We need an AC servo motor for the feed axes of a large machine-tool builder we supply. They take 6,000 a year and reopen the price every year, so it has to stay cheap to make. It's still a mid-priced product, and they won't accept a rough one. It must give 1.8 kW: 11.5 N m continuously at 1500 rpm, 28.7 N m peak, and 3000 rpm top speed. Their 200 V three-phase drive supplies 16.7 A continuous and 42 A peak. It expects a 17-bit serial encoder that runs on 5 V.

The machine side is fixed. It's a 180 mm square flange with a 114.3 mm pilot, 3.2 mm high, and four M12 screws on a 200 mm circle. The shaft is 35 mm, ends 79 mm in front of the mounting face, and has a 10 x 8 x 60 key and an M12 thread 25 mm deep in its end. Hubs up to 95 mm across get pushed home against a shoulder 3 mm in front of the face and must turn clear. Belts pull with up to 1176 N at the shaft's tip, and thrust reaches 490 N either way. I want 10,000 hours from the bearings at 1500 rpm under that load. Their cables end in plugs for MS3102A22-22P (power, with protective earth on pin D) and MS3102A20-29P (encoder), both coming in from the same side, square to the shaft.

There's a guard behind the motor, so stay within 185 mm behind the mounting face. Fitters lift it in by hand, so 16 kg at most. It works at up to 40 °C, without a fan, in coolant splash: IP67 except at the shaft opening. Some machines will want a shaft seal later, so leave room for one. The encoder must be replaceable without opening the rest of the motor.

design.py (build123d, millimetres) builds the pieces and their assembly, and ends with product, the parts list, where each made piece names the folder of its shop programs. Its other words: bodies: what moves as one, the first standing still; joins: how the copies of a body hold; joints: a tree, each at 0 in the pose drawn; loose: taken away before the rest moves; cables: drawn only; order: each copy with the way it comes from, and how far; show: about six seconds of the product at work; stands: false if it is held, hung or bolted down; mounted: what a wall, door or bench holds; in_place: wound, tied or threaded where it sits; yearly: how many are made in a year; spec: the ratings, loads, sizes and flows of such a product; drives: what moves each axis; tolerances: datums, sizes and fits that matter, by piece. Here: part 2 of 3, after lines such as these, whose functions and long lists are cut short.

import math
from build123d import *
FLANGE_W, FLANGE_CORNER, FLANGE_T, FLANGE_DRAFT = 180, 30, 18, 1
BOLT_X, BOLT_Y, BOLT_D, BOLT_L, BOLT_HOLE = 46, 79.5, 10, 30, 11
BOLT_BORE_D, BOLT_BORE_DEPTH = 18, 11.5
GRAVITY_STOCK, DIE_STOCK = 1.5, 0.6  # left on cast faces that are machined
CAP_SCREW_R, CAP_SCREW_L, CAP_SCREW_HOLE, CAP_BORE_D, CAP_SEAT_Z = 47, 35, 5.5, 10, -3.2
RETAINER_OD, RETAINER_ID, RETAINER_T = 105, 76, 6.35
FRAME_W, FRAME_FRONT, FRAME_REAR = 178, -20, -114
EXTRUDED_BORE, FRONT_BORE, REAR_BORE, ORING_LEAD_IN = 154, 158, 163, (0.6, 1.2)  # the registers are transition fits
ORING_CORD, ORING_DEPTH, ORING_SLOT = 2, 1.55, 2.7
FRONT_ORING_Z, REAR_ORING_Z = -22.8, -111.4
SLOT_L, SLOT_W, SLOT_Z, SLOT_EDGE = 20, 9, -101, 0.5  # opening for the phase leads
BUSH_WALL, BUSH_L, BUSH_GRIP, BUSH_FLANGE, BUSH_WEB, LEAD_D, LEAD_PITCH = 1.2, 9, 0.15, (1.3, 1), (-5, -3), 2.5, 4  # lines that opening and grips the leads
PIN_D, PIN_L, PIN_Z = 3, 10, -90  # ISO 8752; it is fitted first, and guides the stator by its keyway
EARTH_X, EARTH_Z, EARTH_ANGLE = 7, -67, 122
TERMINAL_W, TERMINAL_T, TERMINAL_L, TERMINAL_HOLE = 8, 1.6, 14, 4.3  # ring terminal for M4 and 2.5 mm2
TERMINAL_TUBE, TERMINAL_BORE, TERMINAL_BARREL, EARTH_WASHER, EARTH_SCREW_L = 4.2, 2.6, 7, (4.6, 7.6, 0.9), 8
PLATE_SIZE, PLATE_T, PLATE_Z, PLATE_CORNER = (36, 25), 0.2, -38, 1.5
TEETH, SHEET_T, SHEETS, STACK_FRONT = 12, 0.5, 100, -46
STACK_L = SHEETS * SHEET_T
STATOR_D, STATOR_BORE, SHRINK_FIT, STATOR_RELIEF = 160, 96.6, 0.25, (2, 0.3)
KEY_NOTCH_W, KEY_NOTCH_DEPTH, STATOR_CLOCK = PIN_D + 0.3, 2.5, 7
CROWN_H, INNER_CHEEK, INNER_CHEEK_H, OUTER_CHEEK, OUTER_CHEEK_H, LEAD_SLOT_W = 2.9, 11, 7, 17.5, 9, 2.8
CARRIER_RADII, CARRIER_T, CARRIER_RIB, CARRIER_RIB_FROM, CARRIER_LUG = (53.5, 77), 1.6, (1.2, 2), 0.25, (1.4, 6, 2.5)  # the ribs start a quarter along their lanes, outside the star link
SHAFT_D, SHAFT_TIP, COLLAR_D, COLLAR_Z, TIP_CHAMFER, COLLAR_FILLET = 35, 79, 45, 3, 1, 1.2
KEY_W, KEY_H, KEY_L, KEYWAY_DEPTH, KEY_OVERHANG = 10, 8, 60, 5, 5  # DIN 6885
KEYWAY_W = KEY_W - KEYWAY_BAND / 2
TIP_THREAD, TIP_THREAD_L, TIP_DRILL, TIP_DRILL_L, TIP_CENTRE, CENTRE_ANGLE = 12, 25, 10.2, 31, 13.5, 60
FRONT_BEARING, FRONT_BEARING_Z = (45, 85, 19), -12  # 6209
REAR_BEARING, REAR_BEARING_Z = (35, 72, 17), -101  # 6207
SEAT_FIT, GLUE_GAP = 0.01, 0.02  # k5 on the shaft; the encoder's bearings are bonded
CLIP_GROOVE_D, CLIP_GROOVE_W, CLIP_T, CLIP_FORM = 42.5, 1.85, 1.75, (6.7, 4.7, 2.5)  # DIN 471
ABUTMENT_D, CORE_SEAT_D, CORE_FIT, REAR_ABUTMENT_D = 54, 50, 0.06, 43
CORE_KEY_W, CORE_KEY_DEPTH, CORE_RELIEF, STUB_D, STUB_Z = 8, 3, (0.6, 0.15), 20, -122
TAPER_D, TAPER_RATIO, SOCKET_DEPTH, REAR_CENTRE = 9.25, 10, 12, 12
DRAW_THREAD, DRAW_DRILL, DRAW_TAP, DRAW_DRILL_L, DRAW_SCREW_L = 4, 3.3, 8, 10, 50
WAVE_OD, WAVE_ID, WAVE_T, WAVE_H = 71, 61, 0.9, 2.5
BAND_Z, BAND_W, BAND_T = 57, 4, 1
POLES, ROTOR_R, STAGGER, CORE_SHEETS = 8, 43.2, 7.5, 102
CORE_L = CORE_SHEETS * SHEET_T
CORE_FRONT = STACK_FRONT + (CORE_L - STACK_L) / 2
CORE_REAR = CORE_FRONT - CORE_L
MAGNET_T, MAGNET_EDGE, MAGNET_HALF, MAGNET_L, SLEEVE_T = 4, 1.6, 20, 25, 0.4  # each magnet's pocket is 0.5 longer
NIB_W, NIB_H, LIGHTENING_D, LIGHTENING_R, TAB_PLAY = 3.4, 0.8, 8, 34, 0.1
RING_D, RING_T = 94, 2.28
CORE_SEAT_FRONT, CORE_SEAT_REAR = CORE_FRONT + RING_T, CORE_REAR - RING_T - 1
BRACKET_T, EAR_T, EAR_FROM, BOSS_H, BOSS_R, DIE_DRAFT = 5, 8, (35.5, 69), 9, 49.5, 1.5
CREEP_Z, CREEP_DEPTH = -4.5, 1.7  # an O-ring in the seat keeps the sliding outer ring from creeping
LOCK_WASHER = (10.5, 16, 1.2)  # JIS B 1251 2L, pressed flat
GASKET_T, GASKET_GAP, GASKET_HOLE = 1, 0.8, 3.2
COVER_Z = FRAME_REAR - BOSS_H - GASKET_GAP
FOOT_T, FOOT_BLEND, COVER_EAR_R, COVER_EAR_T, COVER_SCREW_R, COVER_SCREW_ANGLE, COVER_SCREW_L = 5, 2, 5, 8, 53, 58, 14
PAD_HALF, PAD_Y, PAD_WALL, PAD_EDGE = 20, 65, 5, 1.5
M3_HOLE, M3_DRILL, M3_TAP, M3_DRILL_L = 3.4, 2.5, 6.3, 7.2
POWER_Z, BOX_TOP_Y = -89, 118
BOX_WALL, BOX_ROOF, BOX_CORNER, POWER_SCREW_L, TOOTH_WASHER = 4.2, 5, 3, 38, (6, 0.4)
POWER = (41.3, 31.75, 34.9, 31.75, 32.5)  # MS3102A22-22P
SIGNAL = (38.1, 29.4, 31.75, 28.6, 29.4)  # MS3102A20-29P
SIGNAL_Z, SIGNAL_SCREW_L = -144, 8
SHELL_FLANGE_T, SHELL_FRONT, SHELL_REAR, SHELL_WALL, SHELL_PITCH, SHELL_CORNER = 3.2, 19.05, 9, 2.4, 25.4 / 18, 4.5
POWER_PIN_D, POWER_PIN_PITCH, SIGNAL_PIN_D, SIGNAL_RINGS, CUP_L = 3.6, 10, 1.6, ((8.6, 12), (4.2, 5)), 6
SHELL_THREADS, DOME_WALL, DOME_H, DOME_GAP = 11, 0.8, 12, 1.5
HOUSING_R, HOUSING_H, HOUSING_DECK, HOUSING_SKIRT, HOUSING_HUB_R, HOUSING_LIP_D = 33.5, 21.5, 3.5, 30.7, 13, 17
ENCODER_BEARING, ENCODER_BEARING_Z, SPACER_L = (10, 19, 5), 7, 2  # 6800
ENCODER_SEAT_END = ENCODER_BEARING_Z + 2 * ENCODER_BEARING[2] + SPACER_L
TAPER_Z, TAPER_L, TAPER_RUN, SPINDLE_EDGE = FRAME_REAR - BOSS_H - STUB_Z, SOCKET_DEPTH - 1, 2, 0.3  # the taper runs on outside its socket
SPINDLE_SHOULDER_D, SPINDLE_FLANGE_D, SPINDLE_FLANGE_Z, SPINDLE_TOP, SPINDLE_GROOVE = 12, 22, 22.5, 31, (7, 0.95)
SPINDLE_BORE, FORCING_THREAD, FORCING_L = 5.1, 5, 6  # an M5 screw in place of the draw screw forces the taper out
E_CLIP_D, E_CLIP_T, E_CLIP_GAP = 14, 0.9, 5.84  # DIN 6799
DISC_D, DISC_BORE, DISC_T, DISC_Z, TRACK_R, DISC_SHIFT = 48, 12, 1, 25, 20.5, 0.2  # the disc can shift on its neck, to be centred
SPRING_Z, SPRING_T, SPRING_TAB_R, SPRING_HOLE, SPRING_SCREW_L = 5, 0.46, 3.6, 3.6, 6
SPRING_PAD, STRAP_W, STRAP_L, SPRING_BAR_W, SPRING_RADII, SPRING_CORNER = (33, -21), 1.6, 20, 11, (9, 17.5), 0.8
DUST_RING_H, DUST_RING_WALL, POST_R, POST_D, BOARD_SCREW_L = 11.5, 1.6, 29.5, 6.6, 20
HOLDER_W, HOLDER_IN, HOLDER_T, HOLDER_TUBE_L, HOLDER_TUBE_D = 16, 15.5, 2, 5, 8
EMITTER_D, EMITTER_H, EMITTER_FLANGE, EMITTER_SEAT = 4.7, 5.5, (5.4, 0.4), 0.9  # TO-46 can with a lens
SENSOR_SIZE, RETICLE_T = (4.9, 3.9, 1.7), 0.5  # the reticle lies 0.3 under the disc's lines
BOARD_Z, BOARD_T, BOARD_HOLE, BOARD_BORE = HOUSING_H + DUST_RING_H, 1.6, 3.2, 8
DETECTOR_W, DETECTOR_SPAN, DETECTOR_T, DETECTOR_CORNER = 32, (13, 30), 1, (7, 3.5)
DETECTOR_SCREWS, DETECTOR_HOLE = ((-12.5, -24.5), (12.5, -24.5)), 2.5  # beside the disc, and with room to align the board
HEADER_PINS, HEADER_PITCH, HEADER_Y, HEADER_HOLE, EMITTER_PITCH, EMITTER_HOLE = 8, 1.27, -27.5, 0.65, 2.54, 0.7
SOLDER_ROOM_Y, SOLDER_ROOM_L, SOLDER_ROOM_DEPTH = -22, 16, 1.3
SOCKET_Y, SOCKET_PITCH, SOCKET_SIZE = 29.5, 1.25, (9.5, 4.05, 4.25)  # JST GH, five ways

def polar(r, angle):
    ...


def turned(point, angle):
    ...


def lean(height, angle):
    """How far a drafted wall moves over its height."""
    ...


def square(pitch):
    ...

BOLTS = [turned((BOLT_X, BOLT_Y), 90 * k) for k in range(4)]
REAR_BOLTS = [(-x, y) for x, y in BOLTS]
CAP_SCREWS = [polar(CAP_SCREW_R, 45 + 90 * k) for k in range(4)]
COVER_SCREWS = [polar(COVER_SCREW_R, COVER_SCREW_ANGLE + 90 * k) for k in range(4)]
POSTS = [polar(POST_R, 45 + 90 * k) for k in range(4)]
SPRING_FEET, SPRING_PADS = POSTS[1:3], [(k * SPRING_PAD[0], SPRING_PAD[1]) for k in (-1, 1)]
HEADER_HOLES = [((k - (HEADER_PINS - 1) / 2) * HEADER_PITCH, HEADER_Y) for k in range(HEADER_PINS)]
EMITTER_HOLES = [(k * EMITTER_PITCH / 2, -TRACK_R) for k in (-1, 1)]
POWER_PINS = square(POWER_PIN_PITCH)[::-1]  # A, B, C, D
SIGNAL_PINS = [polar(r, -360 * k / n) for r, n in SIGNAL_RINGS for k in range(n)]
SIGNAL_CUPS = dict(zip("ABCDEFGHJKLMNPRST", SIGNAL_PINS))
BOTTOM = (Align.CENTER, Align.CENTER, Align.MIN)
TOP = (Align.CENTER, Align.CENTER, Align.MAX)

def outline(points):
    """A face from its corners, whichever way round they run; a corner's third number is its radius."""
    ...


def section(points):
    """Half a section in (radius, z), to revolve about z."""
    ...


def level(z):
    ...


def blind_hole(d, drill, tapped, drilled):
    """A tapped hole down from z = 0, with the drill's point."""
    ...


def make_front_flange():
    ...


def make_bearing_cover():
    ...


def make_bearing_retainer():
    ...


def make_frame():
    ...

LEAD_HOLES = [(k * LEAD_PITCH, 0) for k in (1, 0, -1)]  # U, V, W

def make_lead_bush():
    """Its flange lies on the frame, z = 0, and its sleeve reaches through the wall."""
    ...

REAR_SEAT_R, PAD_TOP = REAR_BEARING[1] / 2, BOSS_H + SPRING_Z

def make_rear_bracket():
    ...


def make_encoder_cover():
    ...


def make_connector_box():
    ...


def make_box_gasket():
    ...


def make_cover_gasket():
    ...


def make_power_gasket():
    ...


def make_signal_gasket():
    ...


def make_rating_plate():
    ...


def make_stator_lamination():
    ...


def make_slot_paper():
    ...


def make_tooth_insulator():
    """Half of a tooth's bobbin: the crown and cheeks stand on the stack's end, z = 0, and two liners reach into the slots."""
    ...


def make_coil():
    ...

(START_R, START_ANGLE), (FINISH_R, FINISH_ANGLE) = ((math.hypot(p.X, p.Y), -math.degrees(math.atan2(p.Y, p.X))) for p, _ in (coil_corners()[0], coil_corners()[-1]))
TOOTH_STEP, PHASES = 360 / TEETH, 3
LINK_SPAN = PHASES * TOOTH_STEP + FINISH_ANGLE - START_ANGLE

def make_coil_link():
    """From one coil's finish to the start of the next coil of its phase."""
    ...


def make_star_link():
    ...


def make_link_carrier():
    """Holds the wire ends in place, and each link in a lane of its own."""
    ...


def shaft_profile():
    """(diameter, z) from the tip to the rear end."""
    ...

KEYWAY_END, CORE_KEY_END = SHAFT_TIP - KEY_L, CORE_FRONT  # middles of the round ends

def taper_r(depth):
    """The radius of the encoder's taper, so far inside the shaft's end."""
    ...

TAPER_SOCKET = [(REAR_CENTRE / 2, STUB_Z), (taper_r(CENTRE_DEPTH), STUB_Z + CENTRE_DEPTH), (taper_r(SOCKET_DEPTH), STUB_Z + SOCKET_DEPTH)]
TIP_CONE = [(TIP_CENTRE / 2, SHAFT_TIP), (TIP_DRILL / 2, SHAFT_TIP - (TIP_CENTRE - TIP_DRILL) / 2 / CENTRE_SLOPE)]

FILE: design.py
def make_shaft():
    """Both keyways face +y."""
    with BuildPart() as shaft:
        revolve(section([(0, TIP_CONE[1][1]), *TIP_CONE[::-1], *[(d / 2, z) for d, z in shaft_profile()], *TAPER_SOCKET, (0, STUB_Z + SOCKET_DEPTH)]), Axis.Z)
        fillet([e for e in shaft.edges().filter_by(GeomType.CIRCLE) if abs(e.radius - SHAFT_D / 2) < 0.001 and abs(e.arc_center.Z - COLLAR_Z) < 0.001], COLLAR_FILLET)
        for d, z, w in ((CLIP_GROOVE_D, FRONT_BEARING_Z, CLIP_GROOVE_W), (CORE_SEAT_D - 2 * CORE_RELIEF[1], CORE_SEAT_FRONT, -CORE_RELIEF[0])):
            revolve(section([(d / 2, z), (d, z), (d, z + w), (d / 2, z + w)]), Axis.Z, mode=Mode.SUBTRACT)
        with Locations((0, 0, SHAFT_TIP)):
            add(blind_hole(TIP_THREAD, TIP_DRILL, TIP_THREAD_L, TIP_DRILL_L), mode=Mode.SUBTRACT)
        with Locations(Pos(0, 0, STUB_Z + SOCKET_DEPTH) * Rot(180, 0, 0)):
            add(blind_hole(DRAW_THREAD, DRAW_DRILL, DRAW_TAP, DRAW_DRILL_L), mode=Mode.SUBTRACT)
        with BuildSketch(Plane.XZ.offset(KEYWAY_DEPTH - SHAFT_D / 2)):
            with Locations((0, SHAFT_TIP)):
                SlotCenterToCenter(2 * KEY_L, KEYWAY_W, rotation=90)
        extrude(amount=-KEY_H, mode=Mode.SUBTRACT)
        with BuildSketch(Plane.XZ.offset(CORE_KEY_DEPTH - CORE_SEAT_D / 2)):
            with Locations((0, CORE_SEAT_REAR)):
                SlotCenterToCenter(2 * (CORE_KEY_END - CORE_SEAT_REAR), CORE_KEY_W, rotation=90)
        extrude(amount=-KEY_H, mode=Mode.SUBTRACT)
    return shaft.part


NIB_ANGLES = [90 + STAGGER / 2 + 360 * (k + 0.5) / POLES for k in range(POLES)]
TAB_W, TAB_TIP = CORE_KEY_W - TAB_PLAY, CORE_SEAT_D / 2 - CORE_KEY_DEPTH + 0.3


def make_rotor_lamination():
    """The nibs place the magnets. They lie half the stagger off the key tab, so the half of the stack that is turned over staggers the rows."""
    with BuildPart() as lamination:
        with BuildSketch():
            Circle(ROTOR_R)
            with PolarLocations(ROTOR_R, POLES, NIB_ANGLES[0]):
                Rectangle(2 * NIB_H, NIB_W)
            Circle(CORE_SEAT_D / 2, mode=Mode.SUBTRACT)
            with Locations((0, TAB_TIP)):
                Rectangle(TAB_W, 2 * CORE_KEY_DEPTH, align=(Align.CENTER, Align.MIN))
            with PolarLocations(LIGHTENING_R, POLES, 180 / POLES):
                Circle(LIGHTENING_D / 2, mode=Mode.SUBTRACT)
        extrude(amount=SHEET_T)
    return lamination.part


def make_balance_ring():
    with BuildPart() as ring:
        with BuildSketch():
            Circle(RING_D / 2)
            Circle(CORE_SEAT_D / 2, mode=Mode.SUBTRACT)
        extrude(amount=RING_T)
    return ring.part


def make_magnet():
    with BuildPart() as magnet:
        with BuildSketch():
            with BuildLine():
                inner = [polar(ROTOR_R, k * MAGNET_HALF) for k in (-1, 0, 1)]
                outer = [polar(ROTOR_R + t, k * MAGNET_HALF) for k, t in ((-1, MAGNET_EDGE), (0, MAGNET_T), (1, MAGNET_EDGE))]
                ThreePointArc(*inner)
                ThreePointArc(*outer)
                Line(inner[0], outer[0])
                Line(inner[2], outer[2])
            make_face()
        extrude(amount=MAGNET_L, dir=(0, 0, 1))
    return magnet.part


def ring(bore, outside, length):
    with BuildPart() as tube:
        Cylinder(outside / 2, length, align=BOTTOM)
        Cylinder(bore / 2, length, align=BOTTOM, mode=Mode.SUBTRACT)
    return tube.part


def make_magnet_band():
    return ring(2 * (ROTOR_R + MAGNET_T), 2 * (ROTOR_R + MAGNET_T + SLEEVE_T), CORE_L)


# ================================================================ Encoder

HOUSING_SEAT_R = (ENCODER_BEARING[1] + GLUE_GAP) / 2
HOUSING_SEAT = [(HOUSING_SEAT_R + 0.3, ENCODER_BEARING_Z), (HOUSING_SEAT_R, ENCODER_BEARING_Z + 0.3), (HOUSING_SEAT_R, ENCODER_SEAT_END),
                (HOUSING_LIP_D / 2, ENCODER_SEAT_END), (HOUSING_LIP_D / 2, HOUSING_H)]
FOOT_Z, POST_TAP = SPRING_Z + SPRING_T, 7.7


def housing_casting():
    s, deck, top, foot = DIE_STOCK, HOUSING_H - HOUSING_DECK, HOUSING_H + DIE_STOCK, ENCODER_BEARING_Z
    with BuildPart() as casting:
        revolve(section([(HOUSING_SKIRT + 0.6, foot), (HOUSING_R - 0.4, foot), (HOUSING_R, top), (HOUSING_LIP_D / 2 - s - 0.2, top), (HOUSING_LIP_D / 2 - s + 0.1, ENCODER_SEAT_END - s),
                         (HOUSING_SEAT_R - s - 0.4, ENCODER_SEAT_END - s), (HOUSING_SEAT_R - s + 0.2, foot - s), (HOUSING_HUB_R - 0.3, foot - s),
                         (HOUSING_HUB_R + 0.3, deck, 1.5), (HOUSING_SKIRT, deck, 1)]), Axis.Z)
        for at in POSTS:  # two of them reach down to the leaf spring
            low = FOOT_Z - s if at in SPRING_FEET else foot
            with Locations((*at, low)):
                Cone(POST_D / 2, POST_D / 2 + lean(deck - low, DIE_DRAFT), deck - low, align=BOTTOM)
        with BuildSketch(level(top)):  # clears the solder joints under the detector board
            with Locations((0, SOLDER_ROOM_Y)):
                RectangleRounded(HEADER_PINS * HEADER_PITCH + 2, SOLDER_ROOM_L, 1.5)
        extrude(amount=-SOLDER_ROOM_DEPTH - s, taper=5, mode=Mode.SUBTRACT)
    return casting.part


def make_encoder_housing():
    with BuildPart() as housing:
        add(housing_casting())
        split(bisect_by=level(FOOT_Z), keep=Keep.TOP)
        split(bisect_by=level(HOUSING_H), keep=Keep.BOTTOM)
        revolve(section([(0, 0), (HOUSING_HUB_R + 2, 0), (HOUSING_HUB_R + 2, ENCODER_BEARING_Z), *HOUSING_SEAT, (0, HOUSING_H)]), Axis.Z, mode=Mode.SUBTRACT)
        with Locations(*[(x, y, HOUSING_H) for x, y in POSTS]):
            add(blind_hole(3, M3_DRILL, POST_TAP, HOUSING_H), mode=Mode.SUBTRACT)
        with Locations(*[(x, y, FOOT_Z) for x, y in SPRING_FEET]):
            Cylinder(3 / 2, M3_TAP, align=BOTTOM, mode=Mode.SUBTRACT)  # M3
        with Locations(*[(x, y, HOUSING_H) for x, y in DETECTOR_SCREWS]):
            Cylinder(2 / 2, HOUSING_DECK, align=TOP, mode=Mode.SUBTRACT)  # M2
    return housing.part


def spindle_profile():
    """(diameter, z) from the taper's tip to the draw screw's seat."""
    d, neck, tip, run, c = ENCODER_BEARING[0] - GLUE_GAP, DISC_BORE - 2 * DISC_SHIFT, TAPER_Z - TAPER_L, TAPER_RUN, SPINDLE_EDGE
    return [(2 * taper_r(TAPER_L) - 2 * c, tip), (2 * taper_r(TAPER_L - c), tip + c), (2 * taper_r(-run), TAPER_Z + run), (d, TAPER_Z + 2 * run), (d, ENCODER_SEAT_END),
            (SPINDLE_SHOULDER_D, ENCODER_SEAT_END), (SPINDLE_SHOULDER_D, SPINDLE_FLANGE_Z), (SPINDLE_FLANGE_D, SPINDLE_FLANGE_Z), (SPINDLE_FLANGE_D, DISC_Z),
            (neck, DISC_Z), (neck, SPINDLE_TOP - c), (neck - 2 * c, SPINDLE_TOP)]


def make_encoder_shaft():
    (d, w), profile = SPINDLE_GROOVE, spindle_profile()
    tip = profile[0][1]
    with BuildPart() as spindle:
        revolve(section([(SPINDLE_BORE / 2, SPINDLE_TOP), (SPINDLE_BORE / 2, tip + FORCING_L), (FORCING_THREAD / 2, tip + FORCING_L), (FORCING_THREAD / 2, tip), *[(d / 2, z) for d, z in profile]]), Axis.Z)
        revolve(section([(d / 2, ENCODER_BEARING_Z - w), (d, ENCODER_BEARING_Z - w), (d, ENCODER_BEARING_Z), (d / 2, ENCODER_BEARING_Z)]), Axis.Z, mode=Mode.SUBTRACT)
    return spindle.part


SPACER_OD, SPACER_ID = ENCODER_BEARING[1] - 0.1, 16


def make_bearing_spacer():
    return ring(SPACER_ID, SPACER_OD, SPACER_L)


def make_leaf_spring():
    """Two straps from the bracket give way along x, two from the housing along y, all four along the shaft; a twist meets them end on."""
    (bore, middle), reach = SPRING_RADII, SPRING_TAB_R + STRAP_L
    with BuildPart() as spring:
        with BuildSketch() as blank:
            Circle(middle)
            for (x, y), angle in ((SPRING_PAD, 0), (turned(SPRING_FEET[1], 90), -90)):
                with Locations(Rot(0, 0, angle) * Pos(0, y)):
                    with Locations((0, reach)):
                        Rectangle(2 * (x + STRAP_W), SPRING_BAR_W, align=(Align.CENTER, Align.MIN))
                    with Locations((-x, 0), (x, 0)):
                        Rectangle(STRAP_W, reach, align=(Align.CENTER, Align.MIN))
                        Circle(SPRING_TAB_R)
            fillet(blank.vertices(), SPRING_CORNER / 2)
            Circle(bore, mode=Mode.SUBTRACT)
            with Locations(*SPRING_PADS, *SPRING_FEET):
                Circle(SPRING_HOLE / 2, mode=Mode.SUBTRACT)
        extrude(amount=SPRING_T)
    return spring.part


def make_dust_ring():
    """Closes the room round the code disc, carries the main board and holds the emitter."""
    h, r, t = DUST_RING_H, HOUSING_R, DUST_RING_WALL
    with BuildPart() as dust:
        revolve(section([(r - t + 0.1, 0), (r - 0.2, 0), (r, h), (r - t - 0.1, h)]), Axis.Z)
        with Locations(*POSTS):
            Cone(POST_D / 2 - 0.2, POST_D / 2, h, align=BOTTOM)
        with BuildSketch(level(h)):
            with Locations((0, -HOLDER_IN)):
                RectangleRounded(HOLDER_W, r - HOLDER_IN, 2, align=(Align.CENTER, Align.MAX))
            Circle(r - 0.5, mode=Mode.INTERSECT)
            with Locations((0, HEADER_Y)):
                RectangleRounded(HEADER_PINS * HEADER_PITCH + 1.4, 3.4, 0.8, mode=Mode.SUBTRACT)
        extrude(amount=-HOLDER_T)
        with Locations((0, -TRACK_R, h)):
            Cone(HOLDER_TUBE_D / 2 - 0.2, HOLDER_TUBE_D / 2, HOLDER_TUBE_L, align=TOP)
            Cone(EMITTER_D / 2 + 0.1, EMITTER_D / 2 + 0.05, HOLDER_TUBE_L, align=TOP, mode=Mode.SUBTRACT)
            Cylinder(EMITTER_FLANGE[0] / 2 + 0.2, EMITTER_SEAT, align=TOP, mode=Mode.SUBTRACT)
        with Locations(*POSTS):
            Cone(M3_HOLE / 2 + 0.1, M3_HOLE / 2 - 0.05, h, align=BOTTOM, mode=Mode.SUBTRACT)
    return dust.part


def make_main_board():
    with BuildPart() as board:
        with BuildSketch():
            Circle(HOUSING_R)
            for places, d in (([(0, 0)], BOARD_BORE), (POSTS, BOARD_HOLE), (HEADER_HOLES, HEADER_HOLE), (EMITTER_HOLES, EMITTER_HOLE)):
                with Locations(*places):
                    Circle(d / 2, mode=Mode.SUBTRACT)
        extrude(amount=BOARD_T)
    return board.part


def detector_outline():
    (near, far), x, (cx, cy) = DETECTOR_SPAN, DETECTOR_W / 2, DETECTOR_CORNER
    return [(x, -near), (-x, -near), (-x, cy - far), (cx - x, -far), (x - cx, -far), (x, cy - far)]


def make_detector_board():
    with BuildPart() as board:
        with BuildSketch():
            add(outline(detector_outline()))
            for places, d in ((DETECTOR_SCREWS, DETECTOR_HOLE), (HEADER_HOLES, HEADER_HOLE)):
                with Locations(*places):
                    Circle(d / 2, mode=Mode.SUBTRACT)
        extrude(amount=DETECTOR_T)
    return board.part


# ================================================================ Bought parts

def make_code_disc():
    with BuildPart() as disc:
        add(ring(DISC_BORE, DISC_D, DISC_T))
        chamfer(disc.edges().filter_by(GeomType.CIRCLE), 0.15)
    return disc.part


def make_emitter():
    """Its flange stands on z = 0; the lens makes the light parallel."""
    with BuildPart() as lamp:
        Cylinder(EMITTER_FLANGE[0] / 2, EMITTER_FLANGE[1], align=BOTTOM)
        Cylinder(EMITTER_D / 2, EMITTER_H - 1, align=BOTTOM)
        with Locations((0, 0, EMITTER_H)):
            Sphere(EMITTER_D / 2 - 0.1, align=TOP)
        with GridLocations(EMITTER_PITCH, 1, 2, 1):
            Cylinder(0.45 / 2, 3.2, align=TOP)
    return lamp.part


def make_photo_sensor():
    """Clear SO-8 package."""
    w, depth, h = SENSOR_SIZE
    with BuildPart() as sensor:
        Box(w, depth, h, align=BOTTOM)
        with GridLocations(HEADER_PITCH, 1, 4, 1):
            Box(0.4, depth + 2, 0.2, align=BOTTOM)
    return sensor.part


def make_reticle():
    with BuildPart() as reticle:
        Box(*SENSOR_SIZE[:2], RETICLE_T, align=BOTTOM)
    return reticle.part


def make_board_header():
    """Stacking header: its lower spacer stands on the detector board, z = 0."""
    reach = BOARD_Z - HOUSING_H - DETECTOR_T
    with BuildPart() as header:
        with Locations((0, 0, 0), (0, 0, reach - 1.5)):
            Box(HEADER_PINS * HEADER_PITCH, 2.1, 1.5, align=BOTTOM)
        with Locations(*[(x, 0, -DETECTOR_T - 0.6) for x, _ in HEADER_HOLES]):
            Box(0.4, 0.4, reach + DETECTOR_T + BOARD_T + 1.4, align=BOTTOM)
    return header.part


PLUG_SIZE, PLUG_GRIP = (7.5, 5.7, 3.2), 0.04


def make_harness_socket():
    w, depth, h = SOCKET_SIZE
    with BuildPart() as socket:
        Box(w, depth, h, align=BOTTOM)
        with Locations((0, 0.8 - depth / 2, h / 2)):
            Box(PLUG_SIZE[0] - PLUG_GRIP, PLUG_SIZE[1], PLUG_SIZE[2] - PLUG_GRIP, align=(Align.CENTER, Align.MIN, Align.CENTER), mode=Mode.SUBTRACT)
    return socket.part


def make_harness_plug():
    with BuildPart() as plug:
        with Locations((0, 0.8 - SOCKET_SIZE[1] / 2, SOCKET_SIZE[2] / 2)):
            Box(*PLUG_SIZE, align=(Align.CENTER, Align.MIN, Align.CENTER))
    return plug.part


def receptacle_shell(size):
    """The flange stands on z = 0."""
    flange, pitch, thread, rear, _ = size
    top, r = SHELL_FLANGE_T + SHELL_FRONT, thread / 2
    crests = [p for k in range(SHELL_THREADS) for z in [top - 0.9 - k * SHELL_PITCH] for p in ((r, z + 0.1), (r, z - 0.1), (r - 0.75, z - SHELL_PITCH / 2))]
    with BuildPart() as shell:
        with BuildSketch():
            RectangleRounded(flange, flange, SHELL_CORNER)
            with Locations(*square(pitch)):
                Circle(3.2 / 2, mode=Mode.SUBTRACT)
        extrude(amount=SHELL_FLANGE_T)
        revolve(section([(0, top), (r - 0.75, top), *crests, (r - 0.75, 0), (rear / 2, 0), (rear / 2, -SHELL_REAR), (0, -SHELL_REAR)]), Axis.Z)
        revolve(section([(0, top), (r - SHELL_WALL, top), (r - SHELL_WALL, 1), (rear / 2 - 1.5, 1), (rear / 2 - 1.5, -SHELL_REAR), (0, -SHELL_REAR)]), Axis.Z, mode=Mode.SUBTRACT)
        with Locations((r - SHELL_WALL - 0.3, 0, 1)):
            Box(1.6, 1.6, top - 2, align=BOTTOM)  # key
    return shell.part


def receptacle_insert(size, pins, d):
    with BuildPart() as insert:
        with BuildSketch(level(-SHELL_REAR)):
            Circle(size[3] / 2 - 1.5)
            with Locations(*pins):
                Circle(d / 2, mode=Mode.SUBTRACT)
        extrude(amount=SHELL_REAR + 1)
    return insert.part


def receptacle_pin(d):
    """A pin contact with its solder cup."""
    with BuildPart() as pin:
        with Locations((0, 0, -SHELL_REAR)):
            Cylinder(d / 2, SHELL_REAR + SHELL_FRONT, align=BOTTOM)
            fillet(pin.edges().group_by(Axis.Z)[-1], 0.45 * d)
            Cylinder(0.75 * d, CUP_L, align=TOP)
    return pin.part


def dust_cap(size):
    """Its crown rests on the receptacle's rim."""
    r, top = size[2] / 2, SHELL_FLANGE_T + SHELL_FRONT
    with BuildPart() as cap:
        with BuildSketch(Plane.XZ):
            with Locations((0, top)):
                Ellipse(r + DOME_WALL, DOME_H + DOME_WALL)
                Ellipse(r - 1, DOME_H, mode=Mode.SUBTRACT)
                Rectangle(2 * r, 2 * r, align=(Align.MIN, Align.MIN), mode=Mode.INTERSECT)
            with Locations((r - 0.05, top)):
                Rectangle(DOME_WALL + 0.05, SHELL_FRONT - DOME_GAP, align=(Align.MIN, Align.MAX))
        revolve(axis=Axis.Z)
    return cap.part


def bearing_inner(size):
    bore, outside, width = size
    with BuildPart() as inner:
        add(ring(bore, bore + 0.325 * (outside - bore), width))
        chamfer(inner.edges().filter_by(GeomType.CIRCLE).group_by(SortBy.RADIUS)[0], 0.05 * width)
        with Locations((0, 0, width / 2)):
            Torus((bore + outside) / 4, 0.15 * (outside - bore) + 0.02, mode=Mode.SUBTRACT)  # raceway
    return inner.part


def bearing_outer(size):
    """The outer ring with balls, cage and both shields."""
    bore, outside, width = size
    inner, lip, c = bore / 2 + 0.1625 * (outside - bore) + 0.2, outside / 2 - 0.16 * (outside - bore), 0.05 * width
    with BuildPart() as outer:
        revolve(section([(inner, c), (lip, c), (lip, 0), (outside / 2 - c, 0), (outside / 2, c),
                         (outside / 2, width - c), (outside / 2 - c, width), (lip, width), (lip, width - c), (inner, width - c)]), Axis.Z)
        with Locations((0, 0, width / 2)):
            Torus((bore + outside) / 4, 0.15 * (outside - bore))
    return outer.part


def make_wave_washer():
    wave = (WAVE_H - WAVE_T) / 2
    rim = lambda r: Edge.make_spline([(*polar(r, a), wave + wave * math.cos(math.radians(3 * a))) for a in range(0, 360, 10)], periodic=True)
    with BuildPart() as washer:
        extrude(Face.make_surface_from_curves(rim(WAVE_ID / 2), rim(WAVE_OD / 2)), amount=WAVE_T, dir=(0, 0, 1))
    return washer.part


def make_shaft_circlip():
    """DIN 471, as it sits in its groove."""
    lug, back, hole = CLIP_FORM
    inner, gap, wide = CLIP_GROOVE_D / 2, 0.13 * CLIP_GROOVE_D, 2 * hole
    with BuildPart() as clip:
        with BuildSketch():
            with Locations((0, 0.2 * back)):
                Circle(inner + 0.8 * back)
            with Locations(*[(k * (gap + wide) / 2, -0.6 * inner) for k in (-1, 1)]):
                Rectangle(wide, inner + lug, align=(Align.CENTER, Align.MAX))
            Circle(inner + lug, mode=Mode.INTERSECT)
            Circle(inner, mode=Mode.SUBTRACT)
            Rectangle(gap, inner + 2 * lug, align=(Align.CENTER, Align.MAX), mode=Mode.SUBTRACT)
            with Locations(*[(k * (gap + wide) / 2, -math.sqrt((inner + lug - hole) ** 2 - (gap + wide) ** 2 / 4)) for k in (-1, 1)]):
                Circle(hole / 2, mode=Mode.SUBTRACT)
        extrude(amount=CLIP_T)
    return clip.part


def make_e_clip():
    with BuildPart() as clip:
        add(ring(SPINDLE_GROOVE[0], E_CLIP_D, E_CLIP_T))
        Box(E_CLIP_D, E_CLIP_GAP, E_CLIP_T, align=(Align.MIN, Align.CENTER, Align.MIN), mode=Mode.SUBTRACT)
    return clip.part


def o_ring(middle):
    with BuildPart() as seal:
        Torus(middle, ORING_CORD / 2)
    return seal.part


def cap_screw(d, length):
    """ISO 4762."""
    head, key = {3: (5.5, 2.5), 4: (7, 3), 5: (8.5, 4), 10: (16, 8)}[d]
    with BuildPart() as screw:
        revolve(section([(0, d), (head / 2 - 0.1 * d, d), (head / 2, 0.9 * d), (head / 2, 0), (d / 2, 0), (d / 2, 0.06 * d - length), (0.44 * d, -length), (0, -length)]), Axis.Z)
        with BuildSketch(level(d)):
            RegularPolygon(key / 2, 6, major_radius=False)
        extrude(amount=-0.55 * d, mode=Mode.SUBTRACT)
    return screw.part


def pan_screw(d, length):
    """ISO 7045, cross recess."""
    head, high = {2: (4, 1.6), 3: (5.6, 2.4), 4: (8, 3.1)}[d]
    with BuildPart() as screw:
        Cylinder(head / 2, high, align=BOTTOM)
        fillet(screw.edges().group_by(Axis.Z)[-1], 0.55 * high)
        Cylinder(d / 2, length, align=TOP)
        chamfer(screw.edges().group_by(Axis.Z)[0], 0.12 * d)
        with BuildSketch(level(high)):
            Rectangle(d, 0.22 * d)
            Rectangle(0.22 * d, d)
        extrude(amount=-0.55 * high, mode=Mode.SUBTRACT)
    return screw.part


def make_power_screw():
    """With its captive toothed washer, which stands on z = 0."""
    d, t = TOOTH_WASHER
    with BuildPart() as screw:
        with BuildSketch():
            Circle(d / 2)
            with PolarLocations(d / 2, 9):
                Rectangle(1.4, 0.5, mode=Mode.SUBTRACT)
        extrude(amount=t)
        with Locations((0, 0, t)):
            add(pan_screw(3, POWER_SCREW_L))
    return screw.part


def make_lock_washer():
    return ring(*LOCK_WASHER)


def make_cover_washer():
    """Its teeth bite through the cover's paint, which earths the cover through its screws."""
    d, t = TOOTH_WASHER
    with BuildPart() as washer:
        with BuildSketch():
            Circle(d / 2)
            Circle(3.2 / 2, mode=Mode.SUBTRACT)
            with PolarLocations(d / 2, 9):
                Rectangle(1.4, 0.5, mode=Mode.SUBTRACT)
        extrude(amount=t)
    return washer.part


def make_stator_pin():
    """Slotted spring pin, as it sits in its hole."""
    wall = PIN_D / 5
    with BuildPart() as pin:
        Cylinder(PIN_D / 2, PIN_L, align=TOP)
        chamfer(pin.edges().filter_by(GeomType.CIRCLE), wall, wall / 2)
        Cylinder(PIN_D / 2 - wall, PIN_L, align=TOP, mode=Mode.SUBTRACT)
        Box(0.6 * wall, PIN_D, PIN_L, align=(Align.CENTER, Align.MAX, Align.MAX), mode=Mode.SUBTRACT)
    return pin.part


def make_earth_terminal():
    r, tube = TERMINAL_W / 2, TERMINAL_TUBE
    with BuildPart() as terminal:
        with BuildSketch():
            Circle(r)
            Rectangle(r + 0.1, TERMINAL_W, align=(Align.MIN, Align.CENTER))
            Circle(TERMINAL_HOLE / 2, mode=Mode.SUBTRACT)
        extrude(amount=TERMINAL_T)
        with BuildSketch(Plane.YZ.offset(r)):  # the flat palm opens into the tube
            RectangleRounded(TERMINAL_W, TERMINAL_T, 0.3, align=(Align.CENTER, Align.MIN))
        with BuildSketch(Plane.YZ.offset(TERMINAL_L - TERMINAL_BARREL)):
            RectangleRounded(tube, tube, tube / 2 - 0.02, align=(Align.CENTER, Align.MIN))
        loft()
        with Locations(Pos(TERMINAL_L, 0, tube / 2) * Rot(0, 90, 0)):
            Cylinder(tube / 2, TERMINAL_BARREL, align=TOP)
            Cylinder(TERMINAL_BORE / 2, TERMINAL_BARREL, align=TOP, mode=Mode.SUBTRACT)
    return terminal.part


def make_earth_washer():
    bore, outside, t = EARTH_WASHER
    with BuildPart() as washer:
        add(ring(bore, outside, t))
        with Locations(Pos(outside / 2, 0, t / 2) * Rot(30, 0, 0)):
            Box(outside / 2, 0.3, 4 * t, mode=Mode.SUBTRACT)
    return washer.part


def make_key():
    """As shipped it stands on edge in the keyway: its width lies along y."""
    with BuildPart() as key:
        Box(KEY_H, KEY_W, KEY_L, align=(Align.CENTER, Align.MIN, Align.MAX))
        chamfer(key.edges(), 0.4)
    return key.part


def make_rubber_band():
    r, top = SHAFT_D / 2, SHAFT_D / 2 - KEYWAY_DEPTH + KEY_W
    corner = (KEY_H / 2, top)
    touch = math.degrees(math.atan2(top, KEY_H / 2) - math.acos(r / math.hypot(*corner)))
    with BuildPart() as band:
        with BuildSketch() as loop:
            Circle(r)
            add(outline([polar(r, touch), corner, (-corner[0], top), polar(r, 180 - touch)]))
            inside = loop.face()
            offset(amount=BAND_T)
            add(inside, mode=Mode.SUBTRACT)
        extrude(amount=BAND_W / 2, both=True)
    return band.part


# ================================================================ Places

MOTOR = Plane(origin=(0, 0, FLANGE_W / 2), x_dir=(0, 0, 1), z_dir=(1, 0, 0)).location
OVER = Rot(0, 180, 0)
ROTOR = MOTOR * Rot(0, 0, 90)  # keyway down
BRACKET = MOTOR * Pos(0, 0, FRAME_REAR) * OVER
ENCODER = BRACKET * Pos(0, 0, BOSS_H)
COVER = MOTOR * Pos(0, 0, COVER_Z) * OVER
TEETH_AT = [MOTOR * Pos(0, 0, STACK_FRONT) * Rot(0, 0, 90 + STATOR_CLOCK + 360 * k / TEETH) for k in range(TEETH)]


def on_top(x, y, z):
    """A place on the receptacles' side, with z pointing away from the shaft."""
    return MOTOR * Pos(x, y, z) * Rot(-90, 0, 0)


BOX = on_top(0, FRAME_W / 2, POWER_Z)
POWER_AT = on_top(0, BOX_TOP_Y, POWER_Z)
BUSH = on_top(0, FRAME_W / 2, SLOT_Z)
SIGNAL_AT_PAD = on_top(0, PAD_Y + GASKET_GAP, SIGNAL_Z)
EARTH = on_top(EARTH_X, FRAME_W / 2, EARTH_Z) * Rot(0, 0, EARTH_ANGLE)
SOCKET = ENCODER * Pos(0, SOCKET_Y, BOARD_Z + BOARD_T)
UNDER = Pos(0, 0, -(GASKET_T + GASKET_GAP) / 2)  # a gasket, squeezed from both sides
ENCODER_BEARINGS = [ENCODER * Pos(0, 0, ENCODER_BEARING_Z + k * (ENCODER_BEARING[2] + SPACER_L)) for k in range(2)]
CARRIER = TEETH_AT[0] * Pos(0, 0, -STACK_L - OUTER_CHEEK_H) * Rot(180, 0, 0)
LINKED = range(-1, TEETH - PHASES - 1)  # the teeth whose finish a link leaves; the finishes of the last three meet in the star point
MAGNETS_AT = [ROTOR * Pos(0, 0, CORE_FRONT - CORE_L * (row + 0.5) / 2 - MAGNET_L / 2) * Rot(0, 0, a - 180 / POLES - row * STAGGER) for row in (0, 1) for a in NIB_ANGLES]
SENSOR = ENCODER * Pos(0, -TRACK_R, HOUSING_H + DETECTOR_T)
FRONT_AT = MOTOR * Pos(0, 0, FRONT_BEARING_Z - FRONT_BEARING[2])
REAR_AT = MOTOR * Pos(0, 0, REAR_BEARING_Z - REAR_BEARING[2])

if __name__ == "__main__":
    stator_sheet, rotor_sheet, insulator, coil, magnet, balance_ring = make_stator_lamination(), make_rotor_lamination(), make_tooth_insulator(), make_coil(), make_magnet(), make_balance_ring()
    frame_bolt, lock_washer, retainer_screw = cap_screw(BOLT_D, BOLT_L), make_lock_washer(), cap_screw(5, CAP_SCREW_L)
    slot_paper, coil_link = make_slot_paper(), make_coil_link()
    cover_screw, cover_washer, spring_screw, board_screw = cap_screw(3, COVER_SCREW_L), make_cover_washer(), cap_screw(3, SPRING_SCREW_L), pan_screw(3, BOARD_SCREW_L)
    power_screw, signal_screw, detector_screw = make_power_screw(), pan_screw(3, SIGNAL_SCREW_L), pan_screw(2, 4)
    power_pin, signal_pin, small_inner, small_outer = receptacle_pin(POWER_PIN_D), receptacle_pin(SIGNAL_PIN_D), bearing_inner(ENCODER_BEARING), bearing_outer(ENCODER_BEARING)
    assembly = Compound(children=[
        MOTOR * make_frame(),  # Frame-1
        MOTOR * make_front_flange(),  # Front flange-1
        MOTOR * make_bearing_cover(),  # Bearing cover-1
        FRONT_AT * Pos(0, 0, -RETAINER_T) * make_bearing_retainer(),  # Bearing retainer-1
        BRACKET * make_rear_bracket(),  # Rear bracket-1
        COVER * make_encoder_cover(),  # Encoder cover-1
        BOX * make_connector_box(),  # Connector box-1
        on_top(0, FRAME_W / 2, PLATE_Z) * make_rating_plate(),  # Rating plate-1
        BOX * Pos(0, 0, GASKET_GAP) * UNDER * make_box_gasket(),  # Box gasket-1

        COVER * UNDER * make_cover_gasket(),  # Cover gasket-1
        POWER_AT * UNDER * make_power_gasket(),  # Power gasket-1
        SIGNAL_AT_PAD * UNDER * make_signal_gasket(),  # Signal gasket-1
        MOTOR * Pos(0, 0, FRONT_ORING_Z) * o_ring(FRONT_BORE / 2 - ORING_DEPTH + ORING_CORD / 2),  # Front O-ring-1
        MOTOR * Pos(0, 0, REAR_ORING_Z) * o_ring(REAR_BORE / 2 - ORING_DEPTH + ORING_CORD / 2),  # Rear O-ring-1
        BRACKET * Pos(0, 0, CREEP_Z) * o_ring(REAR_SEAT_R + CREEP_DEPTH - ORING_CORD / 2),  # Bearing O-ring-1
        BUSH * make_lead_bush(),  # Lead bush-1
        *[MOTOR * Pos(x, y, -BOLT_BORE_DEPTH) * frame_bolt for x, y in BOLTS],  # Frame bolt
        *[BRACKET * Pos(x, y, EAR_T + LOCK_WASHER[2]) * frame_bolt for x, y in REAR_BOLTS],  # Frame bolt
        *[BRACKET * Pos(x, y, EAR_T) * lock_washer for x, y in REAR_BOLTS],  # Lock washer
        *[MOTOR * Pos(x, y, CAP_SEAT_Z) * retainer_screw for x, y in CAP_SCREWS],  # Retainer screw
        *[COVER * Pos(x, y, COVER_EAR_T + TOOTH_WASHER[1]) * cover_screw for x, y in COVER_SCREWS],  # Cover screw
        *[COVER * Pos(x, y, COVER_EAR_T) * cover_washer for x, y in COVER_SCREWS],  # Cover washer
        *[TEETH_AT[0] * Pos(0, 0, -SHEET_T * (k + 1)) * stator_sheet for k in range(SHEETS)],  # Stator lamination
        *[tooth * slot_paper for tooth in TEETH_AT],  # Slot paper
        *[tooth * insulator for tooth in TEETH_AT],  # Tooth insulator
        *[tooth * Pos(0, 0, -STACK_L) * Rot(180, 0, 0) * insulator for tooth in TEETH_AT],  # Tooth insulator
        *[tooth * coil for tooth in TEETH_AT],  # Stator coil
        CARRIER * make_link_carrier(),  # Link carrier-1
        *[CARRIER * Pos(0, 0, CARRIER_T) * Rot(0, 0, FINISH_ANGLE - LINK_SPAN / 2 - k * TOOTH_STEP) * coil_link for k in LINKED],  # Coil link
        CARRIER * Pos(0, 0, CARRIER_T) * Rot(0, 0, FINISH_ANGLE - (LINKED.stop + 1) * TOOTH_STEP) * make_star_link(),  # Star link-1
        on_top(0, STATOR_D / 2 - KEY_NOTCH_DEPTH + 0.3 + PIN_L, PIN_Z) * Rot(0, 0, 90) * make_stator_pin(),  # Stator pin-1
        ROTOR * make_shaft(),  # Shaft-1
        *[ROTOR * Pos(0, 0, CORE_FRONT - SHEET_T * (k + 1)) * rotor_sheet for k in range(CORE_SHEETS // 2)],  # Rotor lamination
        *[ROTOR * Pos(0, 0, CORE_FRONT - SHEET_T * k) * OVER * rotor_sheet for k in range(CORE_SHEETS // 2, CORE_SHEETS)],  # Rotor lamination
        *[ROTOR * Pos(0, 0, z) * balance_ring for z in (CORE_FRONT, CORE_REAR - RING_T)],  # Balance ring
        *[place * magnet for place in MAGNETS_AT],  # Rotor magnet
        ROTOR * Pos(0, 0, CORE_REAR) * make_magnet_band(),  # Magnet band-1
        ROTOR * Pos(0, SHAFT_D / 2 - KEYWAY_DEPTH, SHAFT_TIP + KEY_OVERHANG) * make_key(),  # Key-1
        ROTOR * Pos(0, 0, BAND_Z) * make_rubber_band(),  # Rubber band-1
        FRONT_AT * bearing_inner(FRONT_BEARING),  # Front bearing inner ring-1
        FRONT_AT * bearing_outer(FRONT_BEARING),  # Front bearing outer ring-1
        REAR_AT * bearing_inner(REAR_BEARING),  # Rear bearing inner ring-1
        REAR_AT * bearing_outer(REAR_BEARING),  # Rear bearing outer ring-1
        ROTOR * Pos(0, 0, FRONT_BEARING_Z) * make_shaft_circlip(),  # Shaft circlip-1
        REAR_AT * Pos(0, 0, -WAVE_H) * make_wave_washer(),  # Wave washer-1
        ENCODER * make_encoder_housing(),  # Encoder housing-1
        ENCODER * make_encoder_shaft(),  # Encoder shaft-1
        ENCODER * Pos(0, 0, SPINDLE_TOP) * cap_screw(DRAW_THREAD, DRAW_SCREW_L),  # Draw screw-1
        ENCODER * Pos(0, 0, SPRING_Z) * make_leaf_spring(),  # Leaf spring-1
        *[place * small_inner for place in ENCODER_BEARINGS],  # Encoder bearing inner ring
        *[place * small_outer for place in ENCODER_BEARINGS],  # Encoder bearing outer ring
        ENCODER_BEARINGS[0] * Pos(0, 0, ENCODER_BEARING[2]) * make_bearing_spacer(),  # Bearing spacer-1
        ENCODER_BEARINGS[0] * Pos(0, 0, -E_CLIP_T) * make_e_clip(),  # Encoder circlip-1
        ENCODER * Pos(0, 0, DISC_Z) * make_code_disc(),  # Code disc-1
        ENCODER * Pos(0, 0, HOUSING_H) * make_detector_board(),  # Detector board-1
        SENSOR * make_photo_sensor(),  # Photo sensor-1
        SENSOR * Pos(0, 0, SENSOR_SIZE[2]) * make_reticle(),  # Reticle-1
        ENCODER * Pos(0, HEADER_Y, HOUSING_H + DETECTOR_T) * make_board_header(),  # Board header-1
        ENCODER * Pos(0, 0, HOUSING_H) * make_dust_ring(),  # Dust ring-1
        ENCODER * Pos(0, -TRACK_R, BOARD_Z - EMITTER_SEAT + EMITTER_FLANGE[1]) * Rot(180, 0, 0) * make_emitter(),  # Emitter-1
        ENCODER * Pos(0, 0, BOARD_Z) * make_main_board(),  # Main board-1
        SOCKET * make_harness_socket(),  # Harness socket-1
        SOCKET * make_harness_plug(),  # Harness plug-1
        *[ENCODER * Pos(x, y, SPRING_Z) * OVER * spring_screw for x, y in SPRING_FEET],  # Spring screw
        *[ENCODER * Pos(x, y, FOOT_Z) * spring_screw for x, y in SPRING_PADS],  # Spring screw
        *[ENCODER * Pos(x, y, BOARD_Z + BOARD_T) * board_screw for x, y in POSTS],  # Board screw
        *[ENCODER * Pos(x, y, HOUSING_H + DETECTOR_T) * detector_screw for x, y in DETECTOR_SCREWS],  # Detector screw
        POWER_AT * receptacle_shell(POWER),  # Power receptacle shell-1
        POWER_AT * receptacle_insert(POWER, POWER_PINS, POWER_PIN_D),  # Power receptacle insert-1
        *[POWER_AT * Pos(x, y) * power_pin for x, y in POWER_PINS],  # Power receptacle pin
        *[POWER_AT * Pos(x, y, SHELL_FLANGE_T) * power_screw for x, y in square(POWER[1])],  # Power screw
        POWER_AT * dust_cap(POWER),  # Power cap-1
        SIGNAL_AT_PAD * receptacle_shell(SIGNAL),  # Signal receptacle shell-1
        SIGNAL_AT_PAD * receptacle_insert(SIGNAL, SIGNAL_PINS, SIGNAL_PIN_D),  # Signal receptacle insert-1
        *[SIGNAL_AT_PAD * Pos(x, y) * signal_pin for x, y in SIGNAL_PINS],  # Signal receptacle pin
        *[SIGNAL_AT_PAD * Pos(x, y, SHELL_FLANGE_T) * signal_screw for x, y in square(SIGNAL[1])],  # Signal screw
        SIGNAL_AT_PAD * dust_cap(SIGNAL),  # Signal cap-1
        EARTH * make_earth_terminal(),  # Earth terminal-1
        EARTH * Pos(0, 0, TERMINAL_T) * make_earth_washer(),  # Earth washer-1
        EARTH * Pos(0, 0, TERMINAL_T + EARTH_WASHER[2]) * pan_screw(4, EARTH_SCREW_L),  # Earth screw-1
    ])


# ================================================================ Product

FRONT, REAR, UP = [1, 0, 0], [-1, 0, 0], [0, -1, 0]  # UP: the way the receptacles point


def point(place, *at):
    return [round(v, 2) for v in (place * Pos(*at)).position]


def through(place, at, heading):
    """A point of a cable's way, with its direction."""
    way = ((place * Pos(*heading)).position - place.position).normalized()
    return ["stator", point(place, *at), [round(v, 3) for v in way]]


def copies(name, count, first=1):
    return [f"{name}-{k}" for k in range(first, first + count)]


def put(names, way, travel):
    return {"put": [names] if isinstance(names, str) else names, "from": way, "travel": travel}


CUP_Z = -SHELL_REAR - CUP_L
# The power leads wind round inside the connector box, so that the receptacle lifts 20 to be soldered.
# A way is a chain of bends: (roll about the lead, angle, radius).
U_WAY = [(-34, 15, 8), (14, 76, 8), (-87, 105, 8), (-54, 130, 8)]  # to pin A
V_WAY = [(111, 42, 8), (111, 64, 8), (33, 114, 8), (126, 74, 8)]  # to pin B
W_WAY = [(-171, 91, 8), (87, 117, 8), (21, 115, 8), (48, 66, 8)]  # to pin C
EARTH_WAY = [(65, 15, 21), (-171, 69, 9), (-27, 86, 8), (-56, 38, 11)]  # to pin D
TOOTH_WAY = [(0, 78, 8), (180, 26, 65)]  # from the bush to the coil's start on the next tooth
# The harness, from the plug's way 5 to its way 1 (data A, data B, 0 V, 5 V, shield): pin, colour and first bend's radius, which lets the wires cross.
SIGNAL_WIRES, LOOP_Z = (("C", "blue", 3), ("D", "white", 4.2), ("G", "black", 5.4), ("H", "red", 3), ("J", "green", 4.2)), 3


def bends(place, way, heading=1):
    """A cable's points along a way that starts up the place's z; with a heading of -1 they run back to it."""
    places = [place]
    for roll, angle, radius in way:
        middle, count = places[-1] * Rot(0, 0, roll) * Pos(radius, 0, 0), math.ceil(angle / 30)
        places += [middle * Rot(0, angle * (k + 1) / count, 0) * Pos(-radius, 0, 0) for k in range(count)]
    return [through(spot, (0, 0, 0), (0, 0, heading)) for spot in places[::heading]]


def phase_lead(tooth, way, colour):
    """Spliced to a coil's start between its knee and the carrier, through the bush, to a solder cup."""
    hole, (low, high) = BUSH * Pos(*LEAD_HOLES[tooth + 1]), BUSH_WEB
    under = hole * Pos(0, 0, low) * Rot(180, 0, 180 * (tooth > 0))
    inside = bends(under, TOOTH_WAY, -1) if tooth else [through(hole, (0, 0, START_R - FRAME_W / 2), (0, 0, 1))]
    return {"d": LEAD_D, "finish": f"{colour} plastic", "through": inside + bends(hole * Pos(0, 0, high), way)}


def signal_wire(way, pin, colour, out):
    """From the plug down beside the encoder and back up to a solder cup: the loop lets the cover lift off far enough to unplug."""
    x, (cup_x, cup_y) = (way - 2) * SOCKET_PITCH, SIGNAL_CUPS[pin]
    y, z = SOCKET_Y + 0.8 - SOCKET_SIZE[1] / 2 + PLUG_SIZE[1], BOARD_Z + BOARD_T + SOCKET_SIZE[2] / 2
    leg = y + out
    r = (PAD_Y + GASKET_GAP + CUP_Z - leg) / 3
    loop = [((x, y, z), (0, 1, 0)), ((x, leg, z - out), (0, 0, -1)), ((-cup_x, leg, LOOP_Z + r), (0, 0, -1)), ((-cup_x, leg + r, LOOP_Z), (0, 1, 0)), ((-cup_x, leg + 2 * r, LOOP_Z + r), (0, 0, 1))]
    end = [((cup_x, cup_y - r, CUP_Z - r), (0, 1, 0)), ((cup_x, cup_y, CUP_Z), (0, 0, 1))]
    return {"d": 1, "finish": f"{colour} plastic", "through": [*(through(ENCODER, *spot) for spot in loop), *(through(SIGNAL_AT_PAD, *spot) for spot in end)]}


def made(folder, material, finish):
    return {"folder": folder, "material": material, "finish": finish}


def bought(name, material, finish, grams, **more):
    return {"bought": name, "material": material, "finish": finish, "grams": grams, **more}


STATOR_SHEETS, ROTOR_SHEETS, MAGNETS = copies("Stator lamination", SHEETS), copies("Rotor lamination", CORE_SHEETS), copies("Rotor magnet", 2 * POLES)
INSULATORS, COILS, LINKS = copies("Tooth insulator", 2 * TEETH), copies("Stator coil", TEETH), copies("Coil link", len(LINKED))
POWER_UNIT = ["Power receptacle shell-1", "Power receptacle insert-1", *copies("Power receptacle pin", len(POWER_PINS))]
SIGNAL_UNIT = ["Signal receptacle shell-1", "Signal receptacle insert-1", *copies("Signal receptacle pin", len(SIGNAL_PINS))]
POWER_NAME = "box receptacle MS3102A22-22P, 4 pins, 500 V, 46 A, conductive olive plating"
SIGNAL_NAME = "box receptacle MS3102A20-29P, 17 pins, 500 V, 13 A"
FRONT_NAME, REAR_NAME = "ball bearing 6209 ZZ C3, 45 x 85 x 19", "ball bearing 6207 ZZ C3, 35 x 72 x 17"
PAINT, OLIVE = "#121215 paint", "#2a2d24 paint"
SPIGOT_BAND = [-0.013, 0.014]  # a transition fit in H6: j6, opened to what turning holds

product = {
    "name": "AC servo motor, 1.8 kW, 200 V, 1500 rpm, with 17-bit encoder",
    "yearly": 6000,
    "pieces": {
        "Frame": made("frame", "aluminium 6063-T6", PAINT),
        "Front flange": made("front_flange", "aluminium A356", PAINT),
        "Bearing cover": made("bearing_cover", "aluminium A380", "aluminium"),
        "Bearing retainer": made("bearing_retainer", "steel DC01", "zinc steel"),
        "Rear bracket": made("rear_bracket", "aluminium A380", PAINT),
        "Encoder cover": made("encoder_cover", "aluminium A380", PAINT),
        "Connector box": made("connector_box", "aluminium A380", PAINT),
        "Rating plate": made("rating_plate", "PET", "white plastic"),
        "Box gasket": made("box_gasket", "rubber NBR", "black rubber"),
        "Cover gasket": made("cover_gasket", "rubber NBR", "black rubber"),
        "Power gasket": made("power_gasket", "rubber NBR", "black rubber"),
        "Signal gasket": made("signal_gasket", "rubber NBR", "black rubber"),
        "Lead bush": made("lead_bush", "silicone", "#b5482f rubber"),
        "Stator lamination": made("stator_lamination", "electrical steel M400-50A", "steel"),
        "Tooth insulator": made("tooth_insulator", "PPS-GF40", "#d9c9a0 plastic"),
        "Stator coil": made("stator_coil", "copper", "copper"),
        "Link carrier": made("link_carrier", "PPS-GF40", "#d9c9a0 plastic"),
        "Coil link": made("coil_link", "copper", "tin"),
        "Star link": made("star_link", "copper", "tin"),
        "Shaft": made("shaft", "steel C45", "bright steel"),
        "Rotor lamination": made("rotor_lamination", "electrical steel M400-50A", "steel"),
        "Balance ring": made("balance_ring", "stainless steel 304", "stainless steel"),
        "Encoder housing": made("encoder_housing", "aluminium A380", "aluminium"),
        "Encoder shaft": made("encoder_shaft", "stainless steel 303", "stainless steel"),
        "Bearing spacer": made("bearing_spacer", "stainless steel 303", "stainless steel"),
        "Leaf spring": made("leaf_spring", "stainless spring steel 301", "stainless steel"),
        "Dust ring": made("dust_ring", "PBT-GF30 V0", "black plastic"),
        "Main board": made("main_board", "FR4", "green plastic"),
        "Detector board": made("detector_board", "FR4", "green plastic"),
        "Slot paper": bought("slot liner of aramid paper, 0.18 thick, 50 long, creased, class H", "aramid paper", "#efe6cf plastic", 0.6, flexible=True),
        "Rotor magnet": bought("arc magnet NdFeB N45UH, nickel plated, 31 x 25 x 4", "neodymium", "nickel", 18.8),
        "Magnet band": bought("aramid banding tape in epoxy, class F", "aramid fibre", "#c9a93a plastic", 8),
        "Front bearing inner ring": bought(FRONT_NAME, "bearing steel 100Cr6", "bright steel", 140),
        "Front bearing outer ring": bought(FRONT_NAME, "bearing steel 100Cr6", "bright steel", 280),
        "Rear bearing inner ring": bought(REAR_NAME, "bearing steel 100Cr6", "bright steel", 95),
        "Rear bearing outer ring": bought(REAR_NAME, "bearing steel 100Cr6", "bright steel", 195),
        "Encoder bearing inner ring": {"bought": "BEARING 6800"},
        "Encoder bearing outer ring": {"bought": "BEARING 6800"},
        "Shaft circlip": bought("shaft circlip DIN 471 45 x 1.75, groove 42.5 x 1.85", "spring steel", "blackened steel", 7.2, flexible=True),
        "Encoder circlip": {"bought": f"DIN6799 {SPINDLE_GROOVE[0]}"},
        "Wave washer": bought("wave spring washer 61 x 71 x 0.9, three waves, free height 5, 255 N at 2.5", "spring steel", "bright steel", 7.3, flexible=True),
        "Front O-ring": bought("O-ring 154 x 2", "rubber NBR", "black rubber", 1.9),
        "Rear O-ring": bought("O-ring 159 x 2", "rubber NBR", "black rubber", 1.9),
        "Bearing O-ring": bought("O-ring 72 x 2", "rubber FKM", "black rubber", 1.3),
        "Key": bought("square-ended parallel key DIN6885 B 10 x 8 x 60, steel C45", "steel C45", "bright steel", 37.5),
        "Rubber band": bought("rubber band 4 x 1", "rubber NR", "#e0913a rubber", 0.5),
        "Stator pin": bought("slotted spring pin ISO 8752 3 x 10, heavy duty, 6.32 kN", "spring steel", "blackened steel", 0.33, flexible=True),
        "Code disc": bought("optical encoder code disc, chrome on glass, 48 x 12 x 1, 512 lines with index and pole tracks", "glass", "clear", 4.2),
        "Emitter": bought("point-source infrared LED for encoders, TO-46 can with collimating lens, 850 nm, 20 mA, parallel beam 4 mm across", "steel", "nickel", 0.3),
        "Photo sensor": bought("photodiode array for encoders with differential amplifiers, sine, cosine, index and three pole channels, clear SO-8, 3.3 V", "epoxy", "clear", 0.08),
        "Reticle": bought("encoder reticle, chrome on glass, 4.9 x 3.9 x 0.5, four phase gratings for 512 lines with index and pole slits", "glass", "clear", 0.02),
        "Board header": bought("stacking pin header 1 x 8, 1.27 mm pitch", "brass", "gold", 0.4),
        "Harness socket": bought("board socket JST GH SM05B-GHS-TB, 5 ways, 1 A", "PA6", "white plastic", 0.3),
        "Harness plug": bought("keyed cable plug JST GHR-05V-S, 5 ways, 1 A", "PBT", "white plastic", 0.2),
        "Power receptacle shell": bought(POWER_NAME, "aluminium", OLIVE, 31),
        "Power receptacle insert": bought(POWER_NAME, "bakelite", "black plastic", 8),
        "Power receptacle pin": bought(POWER_NAME, "brass", "silver", 3),
        "Signal receptacle shell": bought(SIGNAL_NAME, "aluminium", OLIVE, 26),
        "Signal receptacle insert": bought(SIGNAL_NAME, "bakelite", "black plastic", 6),
        "Signal receptacle pin": bought(SIGNAL_NAME, "brass", "silver", 0.6),
        "Power cap": bought("soft vinyl dust cap for a 1 3/8 inch thread", "TPE", "black plastic", 4),
        "Signal cap": bought("soft vinyl dust cap for a 1 1/4 inch thread", "TPE", "black plastic", 3),
        "Earth terminal": bought("bare ring terminal 2.5 mm2, M4", "copper, tinned", "tin", 1.2),
        "Earth washer": bought("spring lock washer M4, DIN 127 B, 4.1 x 7.6 x 0.9", "spring steel", "zinc steel", 0.19),
        "Earth screw": {"bought": f"ISO7045 M4x{EARTH_SCREW_L}", "finish": "zinc steel"},
        "Frame bolt": {"bought": f"ISO4762 M{BOLT_D}x{BOLT_L}", "finish": "blackened steel"},
        "Lock washer": bought("conical spring lock washer for M10 cap screws, JIS B 1251 2L, 10.5 x 16 x 1.2", "spring steel", "blackened steel", 1.1),
        "Retainer screw": {"bought": f"ISO4762 M5x{CAP_SCREW_L}", "finish": "blackened steel"},
        "Cover screw": {"bought": f"ISO4762 M3x{COVER_SCREW_L}", "finish": "blackened steel"},
        "Cover washer": bought("toothed lock washer for M3, external teeth, 3.2 x 6 x 0.4", "spring steel", "zinc steel", 0.05),
        "Draw screw": {"bought": f"ISO4762 M{DRAW_THREAD}x{DRAW_SCREW_L}", "finish": "blackened steel"},
        "Spring screw": {"bought": f"ISO4762 M3x{SPRING_SCREW_L}", "finish": "blackened steel"},
        "Board screw": {"bought": f"ISO7045 M3x{BOARD_SCREW_L}", "finish": "zinc steel"},
        "Detector screw": {"bought": "ISO7045 M2x4", "finish": "zinc steel"},
        "Power screw": bought(f"cross-recessed pan head screw JIS B 1111, M3 x {POWER_SCREW_L}, with captive toothed lock washer, yellow zinc", "steel", "brass", 2.3,
                              threads=[{"male": True, "d": 3, "pitch": 0.5, "from": [0, 0, 0], "to": [0, 0, TOOTH_WASHER[1] - POWER_SCREW_L]}]),
        "Signal screw": {"bought": f"ISO7045 M3x{SIGNAL_SCREW_L}", "finish": "zinc steel"},
    },
    "bodies": {
        "stator": ["Frame-1"],
        "rotor": ["Shaft-1", *ROTOR_SHEETS, *copies("Balance ring", 2), *MAGNETS, "Magnet band-1", "Key-1", "Rubber band-1", "Shaft circlip-1",
                  "Front bearing inner ring-1", "Rear bearing inner ring-1", "Draw screw-1", "Encoder shaft-1", "Encoder circlip-1", "Code disc-1", *copies("Encoder bearing inner ring", 2)],
        "power cap": ["Power cap-1"],
        "signal cap": ["Signal cap-1"],
    },
